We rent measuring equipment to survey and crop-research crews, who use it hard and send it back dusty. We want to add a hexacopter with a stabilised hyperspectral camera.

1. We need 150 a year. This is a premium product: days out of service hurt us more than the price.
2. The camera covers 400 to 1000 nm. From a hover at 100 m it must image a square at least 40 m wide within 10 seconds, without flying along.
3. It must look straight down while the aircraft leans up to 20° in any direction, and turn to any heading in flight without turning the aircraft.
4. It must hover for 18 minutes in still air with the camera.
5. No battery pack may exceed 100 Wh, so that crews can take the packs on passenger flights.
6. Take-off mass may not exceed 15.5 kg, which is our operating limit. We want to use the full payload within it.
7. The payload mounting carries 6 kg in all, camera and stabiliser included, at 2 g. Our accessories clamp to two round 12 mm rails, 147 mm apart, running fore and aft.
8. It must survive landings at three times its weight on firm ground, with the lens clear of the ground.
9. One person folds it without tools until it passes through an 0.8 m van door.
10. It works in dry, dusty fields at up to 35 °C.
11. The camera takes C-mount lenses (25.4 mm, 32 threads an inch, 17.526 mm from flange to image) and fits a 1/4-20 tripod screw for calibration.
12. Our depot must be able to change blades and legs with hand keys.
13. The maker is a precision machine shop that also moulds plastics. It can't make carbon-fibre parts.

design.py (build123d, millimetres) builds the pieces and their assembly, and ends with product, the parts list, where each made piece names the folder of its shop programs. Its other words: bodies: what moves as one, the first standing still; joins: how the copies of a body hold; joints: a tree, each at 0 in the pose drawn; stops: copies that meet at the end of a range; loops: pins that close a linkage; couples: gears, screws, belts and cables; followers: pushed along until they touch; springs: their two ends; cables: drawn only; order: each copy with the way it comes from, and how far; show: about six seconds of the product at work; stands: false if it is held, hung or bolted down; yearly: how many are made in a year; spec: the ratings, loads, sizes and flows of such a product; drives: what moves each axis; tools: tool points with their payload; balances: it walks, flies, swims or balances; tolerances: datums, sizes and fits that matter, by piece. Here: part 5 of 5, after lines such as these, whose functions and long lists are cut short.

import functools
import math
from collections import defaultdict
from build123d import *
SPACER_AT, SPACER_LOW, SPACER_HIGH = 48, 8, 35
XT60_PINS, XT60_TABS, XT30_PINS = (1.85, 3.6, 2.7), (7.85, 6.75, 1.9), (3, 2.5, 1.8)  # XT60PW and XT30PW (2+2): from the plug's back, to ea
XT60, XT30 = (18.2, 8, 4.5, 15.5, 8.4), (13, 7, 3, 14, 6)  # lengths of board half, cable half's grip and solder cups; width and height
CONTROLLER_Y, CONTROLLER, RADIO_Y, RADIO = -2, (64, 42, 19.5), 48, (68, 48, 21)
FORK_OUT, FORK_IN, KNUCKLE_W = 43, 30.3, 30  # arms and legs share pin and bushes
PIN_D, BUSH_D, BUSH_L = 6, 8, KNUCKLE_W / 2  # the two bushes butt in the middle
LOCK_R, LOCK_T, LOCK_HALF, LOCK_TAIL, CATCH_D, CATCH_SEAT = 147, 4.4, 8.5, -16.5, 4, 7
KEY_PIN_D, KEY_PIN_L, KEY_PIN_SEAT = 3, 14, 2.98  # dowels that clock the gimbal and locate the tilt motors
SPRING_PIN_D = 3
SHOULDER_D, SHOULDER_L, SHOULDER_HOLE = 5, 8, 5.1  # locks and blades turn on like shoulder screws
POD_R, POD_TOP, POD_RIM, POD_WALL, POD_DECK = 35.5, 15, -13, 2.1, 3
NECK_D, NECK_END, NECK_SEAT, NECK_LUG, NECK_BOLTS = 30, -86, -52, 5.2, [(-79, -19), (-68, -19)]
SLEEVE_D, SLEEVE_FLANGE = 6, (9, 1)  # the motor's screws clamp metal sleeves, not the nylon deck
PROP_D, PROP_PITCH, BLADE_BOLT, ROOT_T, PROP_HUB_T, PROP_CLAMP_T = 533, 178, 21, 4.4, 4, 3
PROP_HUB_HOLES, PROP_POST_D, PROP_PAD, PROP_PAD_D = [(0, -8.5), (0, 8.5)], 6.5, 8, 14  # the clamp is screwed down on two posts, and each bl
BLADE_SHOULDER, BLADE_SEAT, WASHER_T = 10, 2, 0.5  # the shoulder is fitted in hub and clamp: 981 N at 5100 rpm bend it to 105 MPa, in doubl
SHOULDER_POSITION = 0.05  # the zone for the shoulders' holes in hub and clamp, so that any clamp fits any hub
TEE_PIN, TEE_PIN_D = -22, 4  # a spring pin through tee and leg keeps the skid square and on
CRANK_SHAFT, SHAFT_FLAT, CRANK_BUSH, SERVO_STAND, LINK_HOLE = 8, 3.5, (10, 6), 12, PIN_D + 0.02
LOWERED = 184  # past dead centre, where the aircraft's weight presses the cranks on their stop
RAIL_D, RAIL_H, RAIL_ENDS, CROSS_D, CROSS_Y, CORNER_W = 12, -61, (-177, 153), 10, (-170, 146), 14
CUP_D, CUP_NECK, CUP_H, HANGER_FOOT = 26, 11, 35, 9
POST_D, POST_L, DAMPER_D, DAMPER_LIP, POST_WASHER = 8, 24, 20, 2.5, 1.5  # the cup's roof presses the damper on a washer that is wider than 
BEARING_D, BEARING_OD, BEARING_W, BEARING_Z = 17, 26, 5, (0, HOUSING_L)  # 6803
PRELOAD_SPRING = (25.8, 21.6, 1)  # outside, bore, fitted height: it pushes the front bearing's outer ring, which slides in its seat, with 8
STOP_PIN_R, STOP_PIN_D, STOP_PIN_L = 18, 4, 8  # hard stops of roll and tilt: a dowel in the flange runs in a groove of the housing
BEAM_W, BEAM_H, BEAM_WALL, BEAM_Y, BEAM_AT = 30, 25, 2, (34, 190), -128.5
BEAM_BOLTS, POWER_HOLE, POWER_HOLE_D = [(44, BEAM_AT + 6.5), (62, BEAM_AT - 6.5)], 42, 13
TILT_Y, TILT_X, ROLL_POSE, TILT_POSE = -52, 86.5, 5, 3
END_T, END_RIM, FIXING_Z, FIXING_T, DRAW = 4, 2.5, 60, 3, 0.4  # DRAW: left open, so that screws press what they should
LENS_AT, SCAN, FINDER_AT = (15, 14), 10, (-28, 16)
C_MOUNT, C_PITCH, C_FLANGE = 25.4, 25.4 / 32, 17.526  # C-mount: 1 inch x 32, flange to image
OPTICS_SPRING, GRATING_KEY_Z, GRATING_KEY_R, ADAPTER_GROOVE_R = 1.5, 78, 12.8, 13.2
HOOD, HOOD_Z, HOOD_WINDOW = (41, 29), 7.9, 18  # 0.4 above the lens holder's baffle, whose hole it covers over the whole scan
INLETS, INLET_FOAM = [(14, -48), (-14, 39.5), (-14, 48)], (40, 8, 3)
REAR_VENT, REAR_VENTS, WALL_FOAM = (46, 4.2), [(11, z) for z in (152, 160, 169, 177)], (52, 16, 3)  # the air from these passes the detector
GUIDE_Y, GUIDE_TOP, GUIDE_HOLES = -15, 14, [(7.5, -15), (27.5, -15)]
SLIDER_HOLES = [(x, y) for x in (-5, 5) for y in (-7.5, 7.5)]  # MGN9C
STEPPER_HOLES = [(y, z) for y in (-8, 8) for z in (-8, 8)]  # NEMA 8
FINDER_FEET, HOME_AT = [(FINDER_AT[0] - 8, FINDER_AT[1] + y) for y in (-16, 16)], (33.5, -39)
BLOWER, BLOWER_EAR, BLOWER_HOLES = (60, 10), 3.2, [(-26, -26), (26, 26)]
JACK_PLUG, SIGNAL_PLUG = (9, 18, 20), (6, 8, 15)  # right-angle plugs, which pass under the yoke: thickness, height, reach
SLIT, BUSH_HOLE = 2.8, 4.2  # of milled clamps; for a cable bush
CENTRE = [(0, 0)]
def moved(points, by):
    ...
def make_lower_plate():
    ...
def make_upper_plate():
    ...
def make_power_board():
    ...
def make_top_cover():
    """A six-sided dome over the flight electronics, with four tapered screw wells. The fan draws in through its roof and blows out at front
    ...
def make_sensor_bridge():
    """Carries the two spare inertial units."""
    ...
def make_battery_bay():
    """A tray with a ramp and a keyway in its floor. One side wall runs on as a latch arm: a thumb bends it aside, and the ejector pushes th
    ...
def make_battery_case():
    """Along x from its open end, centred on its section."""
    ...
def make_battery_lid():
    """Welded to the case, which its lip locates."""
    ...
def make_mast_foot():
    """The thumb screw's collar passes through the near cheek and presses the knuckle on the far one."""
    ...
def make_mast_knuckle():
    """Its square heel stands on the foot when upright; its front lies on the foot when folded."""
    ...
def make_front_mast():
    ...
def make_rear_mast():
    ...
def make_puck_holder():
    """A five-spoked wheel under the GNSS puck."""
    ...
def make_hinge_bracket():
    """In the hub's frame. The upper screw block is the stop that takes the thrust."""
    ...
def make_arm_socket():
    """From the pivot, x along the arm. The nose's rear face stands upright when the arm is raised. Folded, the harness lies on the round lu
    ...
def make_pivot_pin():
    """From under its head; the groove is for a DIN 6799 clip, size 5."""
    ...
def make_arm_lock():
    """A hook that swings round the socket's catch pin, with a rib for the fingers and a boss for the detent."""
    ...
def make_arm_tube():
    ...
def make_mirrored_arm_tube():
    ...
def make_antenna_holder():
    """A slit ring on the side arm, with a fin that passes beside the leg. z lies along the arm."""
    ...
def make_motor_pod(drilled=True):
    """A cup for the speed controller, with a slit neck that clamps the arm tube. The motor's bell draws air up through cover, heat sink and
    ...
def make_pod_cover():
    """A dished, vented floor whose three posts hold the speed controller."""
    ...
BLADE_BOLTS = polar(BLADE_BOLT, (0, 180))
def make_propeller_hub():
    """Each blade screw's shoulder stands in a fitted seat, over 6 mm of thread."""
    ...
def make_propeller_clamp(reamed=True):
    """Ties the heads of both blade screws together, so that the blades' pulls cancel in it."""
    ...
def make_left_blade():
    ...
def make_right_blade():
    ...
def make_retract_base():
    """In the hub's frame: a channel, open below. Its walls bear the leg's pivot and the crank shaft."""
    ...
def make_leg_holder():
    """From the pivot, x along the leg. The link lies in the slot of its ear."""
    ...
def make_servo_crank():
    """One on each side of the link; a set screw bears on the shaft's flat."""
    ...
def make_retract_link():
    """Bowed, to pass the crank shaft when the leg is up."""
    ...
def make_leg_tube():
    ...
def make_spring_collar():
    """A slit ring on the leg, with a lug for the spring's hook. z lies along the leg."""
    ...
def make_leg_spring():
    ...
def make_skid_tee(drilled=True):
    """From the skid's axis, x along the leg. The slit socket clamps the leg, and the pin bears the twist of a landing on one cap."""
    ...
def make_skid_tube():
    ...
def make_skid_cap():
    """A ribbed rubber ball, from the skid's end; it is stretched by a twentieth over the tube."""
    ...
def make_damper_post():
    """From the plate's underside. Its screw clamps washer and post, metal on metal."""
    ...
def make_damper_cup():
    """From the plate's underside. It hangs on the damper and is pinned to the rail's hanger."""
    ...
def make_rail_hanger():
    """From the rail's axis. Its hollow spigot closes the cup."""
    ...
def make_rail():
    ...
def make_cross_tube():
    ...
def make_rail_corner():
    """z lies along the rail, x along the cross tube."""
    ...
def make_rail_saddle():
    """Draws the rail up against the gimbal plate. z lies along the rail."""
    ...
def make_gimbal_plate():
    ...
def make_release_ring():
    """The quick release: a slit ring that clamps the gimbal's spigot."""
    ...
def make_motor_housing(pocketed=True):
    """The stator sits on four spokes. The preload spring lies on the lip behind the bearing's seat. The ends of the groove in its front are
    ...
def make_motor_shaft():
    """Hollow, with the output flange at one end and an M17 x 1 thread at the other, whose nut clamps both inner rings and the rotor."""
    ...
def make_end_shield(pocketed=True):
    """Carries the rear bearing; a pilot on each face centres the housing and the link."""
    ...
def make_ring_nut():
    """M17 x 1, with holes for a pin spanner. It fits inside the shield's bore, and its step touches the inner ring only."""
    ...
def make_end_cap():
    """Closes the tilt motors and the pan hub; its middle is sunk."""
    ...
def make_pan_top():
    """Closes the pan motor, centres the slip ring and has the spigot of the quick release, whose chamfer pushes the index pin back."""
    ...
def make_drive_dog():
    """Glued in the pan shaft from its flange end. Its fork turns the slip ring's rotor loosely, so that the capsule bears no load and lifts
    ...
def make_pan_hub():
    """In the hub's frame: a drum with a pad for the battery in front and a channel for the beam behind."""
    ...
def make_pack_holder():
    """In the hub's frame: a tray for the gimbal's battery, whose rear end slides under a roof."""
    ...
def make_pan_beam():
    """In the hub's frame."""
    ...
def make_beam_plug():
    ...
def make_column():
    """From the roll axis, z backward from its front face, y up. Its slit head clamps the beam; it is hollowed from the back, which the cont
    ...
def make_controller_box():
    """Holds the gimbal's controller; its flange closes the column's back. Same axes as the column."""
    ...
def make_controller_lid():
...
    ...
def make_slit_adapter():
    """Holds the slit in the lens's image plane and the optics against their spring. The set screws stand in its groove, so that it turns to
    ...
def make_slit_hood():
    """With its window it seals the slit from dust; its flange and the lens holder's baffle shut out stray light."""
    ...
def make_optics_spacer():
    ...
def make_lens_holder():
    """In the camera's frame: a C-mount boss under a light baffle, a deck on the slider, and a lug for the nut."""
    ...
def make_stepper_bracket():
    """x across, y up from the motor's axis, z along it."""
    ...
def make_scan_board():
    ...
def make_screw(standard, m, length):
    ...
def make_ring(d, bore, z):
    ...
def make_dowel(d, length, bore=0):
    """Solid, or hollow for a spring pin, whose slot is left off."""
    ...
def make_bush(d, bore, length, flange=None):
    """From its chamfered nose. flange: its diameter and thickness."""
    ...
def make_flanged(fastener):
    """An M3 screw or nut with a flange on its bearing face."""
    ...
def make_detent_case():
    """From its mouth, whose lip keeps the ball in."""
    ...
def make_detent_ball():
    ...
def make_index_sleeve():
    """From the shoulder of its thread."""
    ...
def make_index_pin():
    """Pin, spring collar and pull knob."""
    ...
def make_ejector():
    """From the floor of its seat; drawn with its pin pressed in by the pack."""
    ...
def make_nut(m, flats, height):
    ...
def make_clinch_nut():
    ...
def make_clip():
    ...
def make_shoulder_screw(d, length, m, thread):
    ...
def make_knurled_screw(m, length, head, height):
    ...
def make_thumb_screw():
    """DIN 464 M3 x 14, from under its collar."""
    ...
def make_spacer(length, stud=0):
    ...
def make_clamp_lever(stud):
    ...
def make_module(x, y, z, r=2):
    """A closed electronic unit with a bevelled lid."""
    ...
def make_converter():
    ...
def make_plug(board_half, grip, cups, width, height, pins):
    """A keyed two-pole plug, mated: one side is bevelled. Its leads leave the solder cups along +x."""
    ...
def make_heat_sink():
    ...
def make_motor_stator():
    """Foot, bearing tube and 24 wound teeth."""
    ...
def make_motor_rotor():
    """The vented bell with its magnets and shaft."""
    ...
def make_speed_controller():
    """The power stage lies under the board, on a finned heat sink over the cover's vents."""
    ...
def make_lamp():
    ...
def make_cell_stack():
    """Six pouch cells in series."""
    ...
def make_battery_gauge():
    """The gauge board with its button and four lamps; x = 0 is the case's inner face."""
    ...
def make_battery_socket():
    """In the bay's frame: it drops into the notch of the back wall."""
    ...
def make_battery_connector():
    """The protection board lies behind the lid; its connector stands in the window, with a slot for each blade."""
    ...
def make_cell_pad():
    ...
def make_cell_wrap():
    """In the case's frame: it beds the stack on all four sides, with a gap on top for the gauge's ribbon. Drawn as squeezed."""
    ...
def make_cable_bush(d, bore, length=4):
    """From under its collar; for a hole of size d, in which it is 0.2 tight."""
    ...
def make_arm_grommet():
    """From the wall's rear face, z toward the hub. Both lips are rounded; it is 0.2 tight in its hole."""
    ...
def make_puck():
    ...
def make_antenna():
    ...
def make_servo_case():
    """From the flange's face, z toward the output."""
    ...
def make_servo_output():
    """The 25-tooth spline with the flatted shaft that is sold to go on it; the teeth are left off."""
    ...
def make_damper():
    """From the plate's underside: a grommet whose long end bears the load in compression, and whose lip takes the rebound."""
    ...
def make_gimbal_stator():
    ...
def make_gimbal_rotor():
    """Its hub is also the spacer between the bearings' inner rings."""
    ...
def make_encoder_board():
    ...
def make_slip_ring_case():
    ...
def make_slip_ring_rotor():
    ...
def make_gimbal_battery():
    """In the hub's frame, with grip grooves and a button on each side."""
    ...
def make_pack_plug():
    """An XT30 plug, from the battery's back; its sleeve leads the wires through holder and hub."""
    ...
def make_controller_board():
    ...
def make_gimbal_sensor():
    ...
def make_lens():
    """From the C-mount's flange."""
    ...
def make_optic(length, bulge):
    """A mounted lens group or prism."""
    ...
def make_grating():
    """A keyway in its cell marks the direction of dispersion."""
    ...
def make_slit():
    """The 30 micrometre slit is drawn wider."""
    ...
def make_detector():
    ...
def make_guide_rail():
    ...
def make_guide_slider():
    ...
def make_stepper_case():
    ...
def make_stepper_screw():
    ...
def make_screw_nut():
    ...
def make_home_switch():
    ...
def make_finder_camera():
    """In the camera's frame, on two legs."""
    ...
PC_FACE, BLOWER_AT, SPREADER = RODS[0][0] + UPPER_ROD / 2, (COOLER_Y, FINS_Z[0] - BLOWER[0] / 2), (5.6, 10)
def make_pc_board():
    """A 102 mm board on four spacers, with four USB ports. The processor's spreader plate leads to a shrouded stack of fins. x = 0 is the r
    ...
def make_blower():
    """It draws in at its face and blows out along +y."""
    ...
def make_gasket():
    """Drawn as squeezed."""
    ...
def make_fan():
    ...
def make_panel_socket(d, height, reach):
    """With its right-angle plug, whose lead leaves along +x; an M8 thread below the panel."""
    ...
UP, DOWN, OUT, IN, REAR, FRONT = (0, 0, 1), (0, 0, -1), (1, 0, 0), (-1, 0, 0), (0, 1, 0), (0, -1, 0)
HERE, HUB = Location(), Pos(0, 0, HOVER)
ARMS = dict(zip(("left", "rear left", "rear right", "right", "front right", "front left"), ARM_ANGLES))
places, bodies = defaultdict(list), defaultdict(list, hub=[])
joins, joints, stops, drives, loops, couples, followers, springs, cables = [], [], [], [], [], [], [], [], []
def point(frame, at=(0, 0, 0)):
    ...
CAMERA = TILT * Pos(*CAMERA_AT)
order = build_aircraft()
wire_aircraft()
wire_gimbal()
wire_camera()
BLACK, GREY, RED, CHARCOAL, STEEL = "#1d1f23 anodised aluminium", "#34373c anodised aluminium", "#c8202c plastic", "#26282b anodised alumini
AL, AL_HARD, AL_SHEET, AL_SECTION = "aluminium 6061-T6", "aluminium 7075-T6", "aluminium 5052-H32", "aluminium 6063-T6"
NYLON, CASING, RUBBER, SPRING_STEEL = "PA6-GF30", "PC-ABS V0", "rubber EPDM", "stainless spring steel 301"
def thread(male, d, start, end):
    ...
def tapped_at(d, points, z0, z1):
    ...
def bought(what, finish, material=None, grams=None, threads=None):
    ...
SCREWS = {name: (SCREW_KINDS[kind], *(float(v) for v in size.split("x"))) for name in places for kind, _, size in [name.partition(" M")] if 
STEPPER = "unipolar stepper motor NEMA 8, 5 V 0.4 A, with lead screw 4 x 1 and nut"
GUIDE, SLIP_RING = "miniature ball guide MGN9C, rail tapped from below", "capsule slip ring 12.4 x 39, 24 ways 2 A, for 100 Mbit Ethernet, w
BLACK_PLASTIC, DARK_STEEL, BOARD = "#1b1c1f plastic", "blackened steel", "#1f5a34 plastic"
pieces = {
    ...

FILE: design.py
    "Optics spring": bought("crest-to-crest wave spring 27.5 x 23, free height 3.5, 30 N at 1.5", STEEL, SPRING_STEEL, 0.8),  # drawn as a ring, at its fitted height
    "Slit window": bought("coated glass window 18 x 1", "clear", "glass", 0.6),
    "Finder window": bought("glass window 24 x 2", "clear", "glass", 2.3),
    "Detector": bought("CCD camera 1936 x 1456, C-mount, USB 3.0, 5 V 4 W", "#2a4f8a paint", AL, 120, tapped_at(C_MOUNT, CENTRE, 0, 6)),
    "Finder camera": bought("auxiliary USB camera 5 V 1 W", BLACK_PLASTIC, "ABS", 16, tapped_at(2, FINDER_FEET, END_T, END_T + 6)),
    "Guide rail": bought(GUIDE, STEEL, "stainless steel 420", 17, tapped_at(4, GUIDE_HOLES, END_T, END_T + 6.5)),
    "Guide slider": bought(GUIDE, STEEL, "stainless steel 420", 16, tapped_at(3, SLIDER_HOLES, GUIDE_TOP, GUIDE_TOP - 3.2)),
    "Stepper case": bought(STEPPER, DARK_STEEL, "steel C45", 45, tapped_at(2, STEPPER_HOLES, 0, -3.5)),
    "Stepper screw": bought(STEPPER, STEEL, "stainless steel 304", 6),
    "Scan nut": bought(STEPPER, "brass", "brass C360", 5),
    "Home switch": bought("proximity home switch 5 V", BLACK_PLASTIC, "PA6", 1, tapped_at(2, CENTRE, 0, 6)),
    "PC board": bought("miniature PC board 102 x 102 with Ethernet, heat pipe and finned heat sink, 12 V 30 W", BOARD, "FR4", 170,
                       [thread(False, 2, (SPREADER[1], y, z), (SPREADER[0], y, z)) for y, z in moved(BLOWER_HOLES, BLOWER_AT)]),
    "Blower": bought("radial blower fan 60 x 60 x 10, 12 V 2 W, 2.2 l/s, 150 Pa", BLACK_PLASTIC, "PBT-GF30", 25),
    "Solid-state drive": bought("solid-state drive 240 GB, M.2", BLACK_PLASTIC, "FR4", 8),
    "Camera converter": bought("DC converter 12 to 19 V in, 12 V 5 A out, fused", "aluminium", AL, 24),
    "Fan": bought("fan 40 x 10, 5 V 1 W, 3.3 l/s, 40 Pa", BLACK_PLASTIC, "PBT-GF30", 14),
    "Camera socket": bought("panel socket M8 with keyed right-angle plug, 8 poles 1.5 A: four for the supply, and two Ethernet pairs", DARK_STEEL, "brass C360", 14, [thread(True, 8, (0, 0, 0), (0, 0, -10))]),
    "Trigger jack": bought("panel jack 2.5 mm, M8 thread, with right-angle plug", BLACK_PLASTIC, "brass C360", 5, [thread(True, 8, (0, 0, 0), (0, 0, -10))]),
}

if __name__ == "__main__":
    def copies(piece, shape):
        return [place * shape for place in places[piece]]

    def screws(piece):
        return copies(piece, make_screw(*SCREWS[piece]))

    assembly = Compound(children=[
        *copies("Lower plate", make_lower_plate()),  # Lower plate
        *copies("Upper plate", make_upper_plate()),  # Upper plate
        *copies("Gimbal plate", make_gimbal_plate()),  # Gimbal plate
        *copies("Arm tube", make_arm_tube()),  # Arm tube
        *copies("Mirrored arm tube", make_mirrored_arm_tube()),  # Mirrored arm tube
        *copies("Leg tube", make_leg_tube()),  # Leg tube
        *copies("Skid tube", make_skid_tube()),  # Skid tube
        *copies("Rail", make_rail()),  # Rail
        *copies("Cross tube", make_cross_tube()),  # Cross tube
        *copies("Front mast", make_front_mast()),  # Front mast
        *copies("Rear mast", make_rear_mast()),  # Rear mast
        *copies("Hinge bracket", make_hinge_bracket()),  # Hinge bracket
        *copies("Arm socket", make_arm_socket()),  # Arm socket
        *copies("Retract base", make_retract_base()),  # Retract base
        *copies("Leg holder", make_leg_holder()),  # Leg holder
        *copies("Servo crank", make_servo_crank()),  # Servo crank
        *copies("Retract link", make_retract_link()),  # Retract link
        *copies("Propeller hub", make_propeller_hub()),  # Propeller hub
        *copies("Propeller clamp", make_propeller_clamp()),  # Propeller clamp
        *copies("Motor shaft", make_motor_shaft()),  # Motor shaft
        *copies("Ring nut", make_ring_nut()),  # Ring nut
        *copies("Sensor bridge", make_sensor_bridge()),  # Sensor bridge
        *copies("Mast foot", make_mast_foot()),  # Mast foot
        *copies("Mast knuckle", make_mast_knuckle()),  # Mast knuckle
        *copies("Spring collar", make_spring_collar()),  # Spring collar
        *copies("Rail hanger", make_rail_hanger()),  # Rail hanger
        *copies("Rail corner", make_rail_corner()),  # Rail corner
        *copies("Rail saddle", make_rail_saddle()),  # Rail saddle
        *copies("Release ring", make_release_ring()),  # Release ring
        *copies("Motor housing", make_motor_housing()),  # Motor housing
        *copies("End shield", make_end_shield()),  # End shield
        *copies("Pan top", make_pan_top()),  # Pan top
        *copies("Pan hub", make_pan_hub()),  # Pan hub
        *copies("Pack holder", make_pack_holder()),  # Pack holder
        *copies("Pan beam", make_pan_beam()),  # Pan beam
        *copies("Column", make_column()),  # Column
        *copies("Controller box", make_controller_box()),  # Controller box
        *copies("Yoke", make_yoke()),  # Yoke
        *copies("Yoke eye", make_yoke_eye()),  # Yoke eye
        *copies("Side arm", make_side_arm()),  # Side arm
        *copies("Front bar", make_front_bar()),  # Front bar
        *copies("Rear bar", make_rear_bar()),  # Rear bar
        *copies("Shoe spacer", make_shoe_spacer()),  # Shoe spacer
        *copies("Shoe rail", make_shoe_rail()),  # Shoe rail
        *copies("Camera plate", make_camera_plate()),  # Camera plate
        *copies("Lower rod", make_lower_rod()),  # Lower rod
        *copies("Upper rod", make_upper_rod()),  # Upper rod
        *copies("Barrel clamp", make_barrel_clamp()),  # Barrel clamp
        *copies("Spectrograph barrel", make_spectrograph_barrel()),  # Spectrograph barrel
        *copies("Slit adapter", make_slit_adapter()),  # Slit adapter
        *copies("Optics spacer", make_optics_spacer()),  # Optics spacer
        *copies("Lens holder", make_lens_holder()),  # Lens holder
        *copies("Stepper bracket", make_stepper_bracket()),  # Stepper bracket
        *copies("Focus sleeve", make_focus_sleeve()),  # Focus sleeve
        *copies("Damper post", make_damper_post()),  # Damper post
        *copies("End cap", make_end_cap()),  # End cap
        *copies("Damper cup", make_damper_cup()),  # Damper cup
        *copies("Camera base", make_camera_base()),  # Camera base
        *copies("Camera top", make_camera_top()),  # Camera top
        *copies("Camera sleeve", make_camera_sleeve()),  # Camera sleeve
        *copies("Controller lid", make_controller_lid()),  # Controller lid
        *copies("Yoke lid", make_yoke_lid()),  # Yoke lid
        *copies("Fixing plate", make_fixing_plate()),  # Fixing plate
        *copies("Pivot pin", make_pivot_pin()),  # Pivot pin
        *copies("Leg spring", make_leg_spring()),  # Leg spring
        *copies("Arm lock", make_arm_lock()),  # Arm lock
        *copies("Red pod", make_motor_pod()),  # Red pod
        *copies("Black pod", make_motor_pod()),  # Black pod
        *copies("Red pod cover", make_pod_cover()),  # Red pod cover
        *copies("Black pod cover", make_pod_cover()),  # Black pod cover
        *copies("Left blade", make_left_blade()),  # Left blade
        *copies("Right blade", make_right_blade()),  # Right blade
        *copies("Skid tee", make_skid_tee()),  # Skid tee
        *copies("Puck holder", make_puck_holder()),  # Puck holder
        *copies("Battery bay", make_battery_bay()),  # Battery bay
        *copies("Battery case", make_battery_case()),  # Battery case
        *copies("Battery lid", make_battery_lid()),  # Battery lid
        *copies("Top cover", make_top_cover()),  # Top cover
        *copies("Antenna holder", make_antenna_holder()),  # Antenna holder
        *copies("Beam plug", make_beam_plug()),  # Beam plug
        *copies("Slit hood", make_slit_hood()),  # Slit hood
        *copies("Drive dog", make_drive_dog()),  # Drive dog
        *copies("Skid cap", make_skid_cap()),  # Skid cap
        *copies("Power board", make_power_board()),  # Power board
        *copies("Scan board", make_scan_board()),  # Scan board
        *screws("Button screw M3x35"),  # Button screw M3x35
        *screws("Screw M3x16"),  # Screw M3x16
        *screws("Screw M3x8"),  # Screw M3x8
        *screws("Sunk screw M3x10"),  # Sunk screw M3x10
        *screws("Screw M3x12"),  # Screw M3x12
        *screws("Button screw M4x20"),  # Button screw M4x20
        *screws("Set screw M4x5"),  # Set screw M4x5
        *screws("Sunk screw M3x6"),  # Sunk screw M3x6
        *screws("Sunk screw M3x8"),  # Sunk screw M3x8
        *screws("Screw M3x10"),  # Screw M3x10
        *screws("Button screw M3x10"),  # Button screw M3x10
        *screws("Screw M2x10"),  # Screw M2x10
        *screws("Screw M2.5x10"),  # Screw M2.5x10
        *screws("Button screw M2.5x8"),  # Button screw M2.5x8
        *screws("Screw M2x6"),  # Screw M2x6
        *screws("Button screw M2.5x25"),  # Button screw M2.5x25
        *screws("Screw M3x25"),  # Screw M3x25
        *screws("Set screw M3x4"),  # Set screw M3x4
        *screws("Button screw M3x6"),  # Button screw M3x6
        *screws("Screw M2x8"),  # Screw M2x8
        *screws("Sunk screw M4x10"),  # Sunk screw M4x10
        *screws("Stud M3x16"),  # Stud M3x16
        *screws("Screw M2.5x12"),  # Screw M2.5x12
        *screws("Button screw M3x8"),  # Button screw M3x8
        *screws("Screw M2.5x20"),  # Screw M2.5x20
        *screws("Button screw M4x10"),  # Button screw M4x10
        *screws("Screw M3x40"),  # Screw M3x40
        *screws("Screw M3x35"),  # Screw M3x35
        *screws("Screw M4x25"),  # Screw M4x25
        *screws("Button screw M4x35"),  # Button screw M4x35
        *screws("Button screw M3x16"),  # Button screw M3x16
        *screws("Screw M3x20"),  # Screw M3x20
        *copies("Tapping screw", make_screw("TAPPING", 2.9, 9.5)),  # Tapping screw
        *copies("Lock nut M3", make_nut(3, 5.5, 4)),  # Lock nut M3
        *copies("Lock nut M4", make_nut(4, 7, 5)),  # Lock nut M4
        *copies("Flanged screw", make_flanged(make_screw("ISO4762", 3, 16))),  # Flanged screw
        *copies("Flanged nut", make_flanged(make_nut(3, 5.5, 4))),  # Flanged nut
        *copies("Socket nut", make_nut(8, 13, 4)),  # Socket nut
        *copies("Wave washer", make_ring(11, 5.3, (0, WASHER_T))),  # Wave washer
        *copies("Clinch nut", make_clinch_nut()),  # Clinch nut
        *copies("Pin clip", make_clip()),  # Pin clip
        *copies("Catch pin", make_dowel(CATCH_D, 16)),  # Catch pin
        *copies("Cross pin", make_dowel(CATCH_D, 40)),  # Cross pin
        *copies("Link pin", make_dowel(PIN_D, KNUCKLE_W)),  # Link pin
        *copies("Key pin", make_dowel(KEY_PIN_D, KEY_PIN_L)),  # Key pin
        *copies("Stop pin", make_dowel(STOP_PIN_D, STOP_PIN_L)),  # Stop pin
        *copies("Pod pin", make_dowel(SPRING_PIN_D + 0.08, NECK_D, 1.8)),  # Pod pin
        *copies("Tee pin", make_dowel(TEE_PIN_D + 0.08, 26, 2.4)),  # Tee pin
        *copies("Cup pin", make_dowel(SPRING_PIN_D + 0.08, CUP_D, 1.8)),  # Cup pin
        *copies("Deck sleeve", make_bush(SLEEVE_D + 0.06, 4.3, POD_DECK, SLEEVE_FLANGE)),  # Deck sleeve
        *copies("Post washer", make_ring(DAMPER_D, 4.3, (0, POST_WASHER))),  # Post washer
        *copies("Detent case", make_detent_case()),  # Detent case
        *copies("Detent ball", make_detent_ball()),  # Detent ball
        *copies("Index sleeve", make_index_sleeve()),  # Index sleeve
        *copies("Index pin", make_index_pin()),  # Index pin
        *copies("Ejector", make_ejector()),  # Ejector
        *copies("Bearing inner ring", make_ring(19.9, BEARING_D, (0, BEARING_W))),  # Bearing inner ring
        *copies("Bearing outer ring", make_ring(BEARING_OD, 20.3, (0, BEARING_W))),  # Bearing outer ring
        *copies("Preload spring", make_ring(*PRELOAD_SPRING[:2], (0, PRELOAD_SPRING[2]))),  # Preload spring
        *copies("Pivot bush", make_bush(BUSH_D + 0.04, PIN_D + 0.02, BUSH_L)),  # Pivot bush
        *copies("Crank bush", make_bush(CRANK_BUSH[0] + 0.04, CRANK_SHAFT + 0.02, CRANK_BUSH[1], (14, 1))),  # Crank bush
        *copies("Servo spacer", make_ring(7, 4.3, (0, SERVO_STAND))),  # Servo spacer
        *copies("Shoulder screw", make_shoulder_screw(SHOULDER_D, SHOULDER_L, 4, 5)),  # Shoulder screw
        *copies("Blade screw", make_shoulder_screw(SHOULDER_D - 0.03, BLADE_SHOULDER, 4, 5)),  # Blade screw
        *copies("Spring screw", make_shoulder_screw(4, 10, 3, 6)),  # Spring screw
        *copies("Thumb screw", make_thumb_screw()),  # Thumb screw
        *copies("Camera screw", make_knurled_screw(6.35, 16, 16, 5)),  # Camera screw
        *copies("Short spacer", make_spacer(SPACER_LOW)),  # Short spacer
        *copies("Long spacer", make_spacer(SPACER_HIGH, 6)),  # Long spacer
        *copies("Clamp lever M4x10", make_clamp_lever(10)),  # Clamp lever M4x10
        *copies("Clamp lever M4x16", make_clamp_lever(16)),  # Clamp lever M4x16
        *copies("Clamp lever M4x35", make_clamp_lever(35)),  # Clamp lever M4x35
        *copies("Clamp lever M4x40", make_clamp_lever(40)),  # Clamp lever M4x40
        *copies("Damper", make_damper()),  # Damper
        *copies("Motor stator", make_motor_stator()),  # Motor stator
        *copies("Motor bell", make_motor_rotor()),  # Motor bell
        *copies("Speed controller", make_speed_controller()),  # Speed controller
        *copies("Pod lamp", make_lamp()),  # Pod lamp
        *copies("Cell stack", make_cell_stack()),  # Cell stack
        *copies("Battery gauge", make_battery_gauge()),  # Battery gauge
        *copies("Battery socket", make_battery_socket()),  # Battery socket
        *copies("Battery connector", make_battery_connector()),  # Battery connector
        *copies("Cell pad", make_cell_pad()),  # Cell pad
        *copies("Cell wrap", make_cell_wrap()),  # Cell wrap
        *copies("Inlet filter", make_module(*INLET_FOAM, 1)),  # Inlet filter
        *copies("Wall filter", make_module(*WALL_FOAM, 1)),  # Wall filter
        *copies("Fin gasket", make_gasket()),  # Fin gasket
        *copies("Cable bush", make_cable_bush(BUSH_HOLE, 2.7)),  # Cable bush
        *copies("Arm grommet", make_arm_grommet()),  # Arm grommet
        *copies("Harness bush", make_cable_bush(10, 9)),  # Harness bush
        *copies("Yoke bush", make_cable_bush(12, 11, 3)),  # Yoke bush
        *copies("Power bush", make_cable_bush(POWER_HOLE_D, 12.2, 7)),  # Power bush
        *copies("Beam bush", make_cable_bush(16, 15, BEAM_WALL)),  # Beam bush
        *copies("Pack plug", make_pack_plug()),  # Pack plug
        *copies("Battery plug", make_plug(*XT60, XT60_PINS)),  # Battery plug
        *copies("Arm plug", make_plug(*XT30, XT30_PINS)),  # Arm plug
        *copies("Gimbal plug", make_module(30, 14, 8)),  # Gimbal plug
        *copies("Accessory converter", make_converter()),  # Accessory converter
        *copies("Power module", make_module(24, 18, 8)),  # Power module
        *copies("Flight controller", make_module(*CONTROLLER)),  # Flight controller
        *copies("Inertial unit", make_module(26.5, 26, 20)),  # Inertial unit
        *copies("Radio unit", make_module(*RADIO)),  # Radio unit
        *copies("Heat sink", make_heat_sink()),  # Heat sink
        *copies("GNSS puck", make_puck()),  # GNSS puck
        *copies("Antenna", make_antenna()),  # Antenna
        *copies("Servo case", make_servo_case()),  # Servo case

        *copies("Servo output", make_servo_output()),  # Servo output
        *copies("Gimbal stator", make_gimbal_stator()),  # Gimbal stator
        *copies("Gimbal rotor", make_gimbal_rotor()),  # Gimbal rotor
        *copies("Encoder magnet", make_ring(23, 17.1, (0, 1.5))),  # Encoder magnet
        *copies("Encoder board", make_encoder_board()),  # Encoder board
        *copies("Slip ring case", make_slip_ring_case()),  # Slip ring case
        *copies("Slip ring rotor", make_slip_ring_rotor()),  # Slip ring rotor
        *copies("Gimbal battery", make_gimbal_battery()),  # Gimbal battery
        *copies("Gimbal controller", make_controller_board()),  # Gimbal controller
        *copies("Gimbal sensor", make_gimbal_sensor()),  # Gimbal sensor
        *copies("Trigger socket", make_module(14, 18, 12)),  # Trigger socket
        *copies("Lens", make_lens()),  # Lens
        *copies("Slit", make_slit()),  # Slit
        *copies("Collimator", make_optic(14, 1.5)),  # Collimator
        *copies("Grating prism", make_grating()),  # Grating prism
        *copies("Focusing lens", make_optic(14, 1.5)),  # Focusing lens
        *copies("Order filter", make_module(13, 11, 1, 0.4)),  # Order filter
        *copies("Optics spring", make_ring(27.5, 23, (0, OPTICS_SPRING))),  # Optics spring
        *copies("Slit window", make_ring(HOOD_WINDOW, 0, (0, 1))),  # Slit window
        *copies("Finder window", make_ring(24, 0, (0, 2))),  # Finder window
        *copies("Detector", make_detector()),  # Detector
        *copies("Finder camera", make_finder_camera()),  # Finder camera
        *copies("Guide rail", make_guide_rail()),  # Guide rail
        *copies("Guide slider", make_guide_slider()),  # Guide slider
        *copies("Stepper case", make_stepper_case()),  # Stepper case
        *copies("Stepper screw", make_stepper_screw()),  # Stepper screw
        *copies("Scan nut", make_screw_nut()),  # Scan nut
        *copies("Home switch", make_home_switch()),  # Home switch
        *copies("PC board", make_pc_board()),  # PC board
        *copies("Solid-state drive", make_module(80, 22, 3, 1)),  # Solid-state drive
        *copies("Camera converter", make_module(44, 22, 11)),  # Camera converter
        *copies("Blower", make_blower()),  # Blower
        *copies("Fan", make_fan()),  # Fan
        *copies("Camera socket", make_panel_socket(*JACK_PLUG)),  # Camera socket
        *copies("Trigger jack", make_panel_socket(*SIGNAL_PLUG)),  # Trigger jack
    ])

ROTORS, LEGS = [f"{name} rotor" for name in ARMS], ("left servo", "right servo")
FLIGHT = [({"pan": 40, "tilt": -75, "roll": -25}, 1.5), ({"pan": 0, "tilt": -TILT_POSE, "roll": -ROLL_POSE, "scan": -SCAN / 2}, 1.5), ({"scan": SCAN / 2}, 1.5),
          ({"tilt": -90, "scan": 0, **dict.fromkeys(LEGS, LOWERED)}, 1.5), ({"tilt": 0, "roll": 0, **dict.fromkeys(LEGS, 0)}, 1.5)]

product = {
    "name": "Hexacopter with hyperspectral camera",
    "yearly": 150,
    "pieces": pieces,
    "bodies": dict(bodies),
    "joins": joins,  # screws in tapped metal and the ring nuts also get thread-locker
    "joints": joints,
    "stops": stops,
    "loops": loops,
    "couples": couples,
    "followers": followers,
    "springs": springs,
    "drives": drives,
    "tolerances": {piece: {"features": [{"at": [x, y, z], "d": SHOULDER_D, "position": SHOULDER_POSITION} for x, y in BLADE_BOLTS]}
                   for piece, z in (("Propeller hub", PROP_PAD - BLADE_SEAT / 2), ("Propeller clamp", PROP_CLAMP_T / 2))},
    "tools": [{"on": "Lens-1", "at": point(CAMERA, (*LENS_AT, -25)), "payload_kg": 0},
              {"on": "Gimbal plate-1", "at": point(HUB, (0, 0, RAIL_H)), "payload_kg": 1.8}],
    "cables": cables,
    "order": order,
    "show": [{"move": {**move, **dict.fromkeys(ROTORS, 1440 * beat)}, "seconds": seconds, "steady": True} for beat, (move, seconds) in enumerate(FLIGHT, 1)],
    "balances": True,
    "stands": False,
    "spec": {"grams": 13700,  # an estimate: aircraft 9.5 kg, gimbal 2.7 kg, camera 1.5 kg
             "volts": 44.4, "watts": 1700, "run_hours": 0.3, "mates": [["Camera plate-1", "1/4-20"]],
             "loads": [{"on": "Propeller hub-1", "newtons": 50, "way": list(UP)},  # a rotor's full thrust
                       {"on": "Gimbal plate-1", "newtons": 120, "way": list(DOWN)},  # 6 kg at 2 g
                       {"joint": "left leg", "newton_metres": 28}]},  # a landing at three times the take-off weight
}
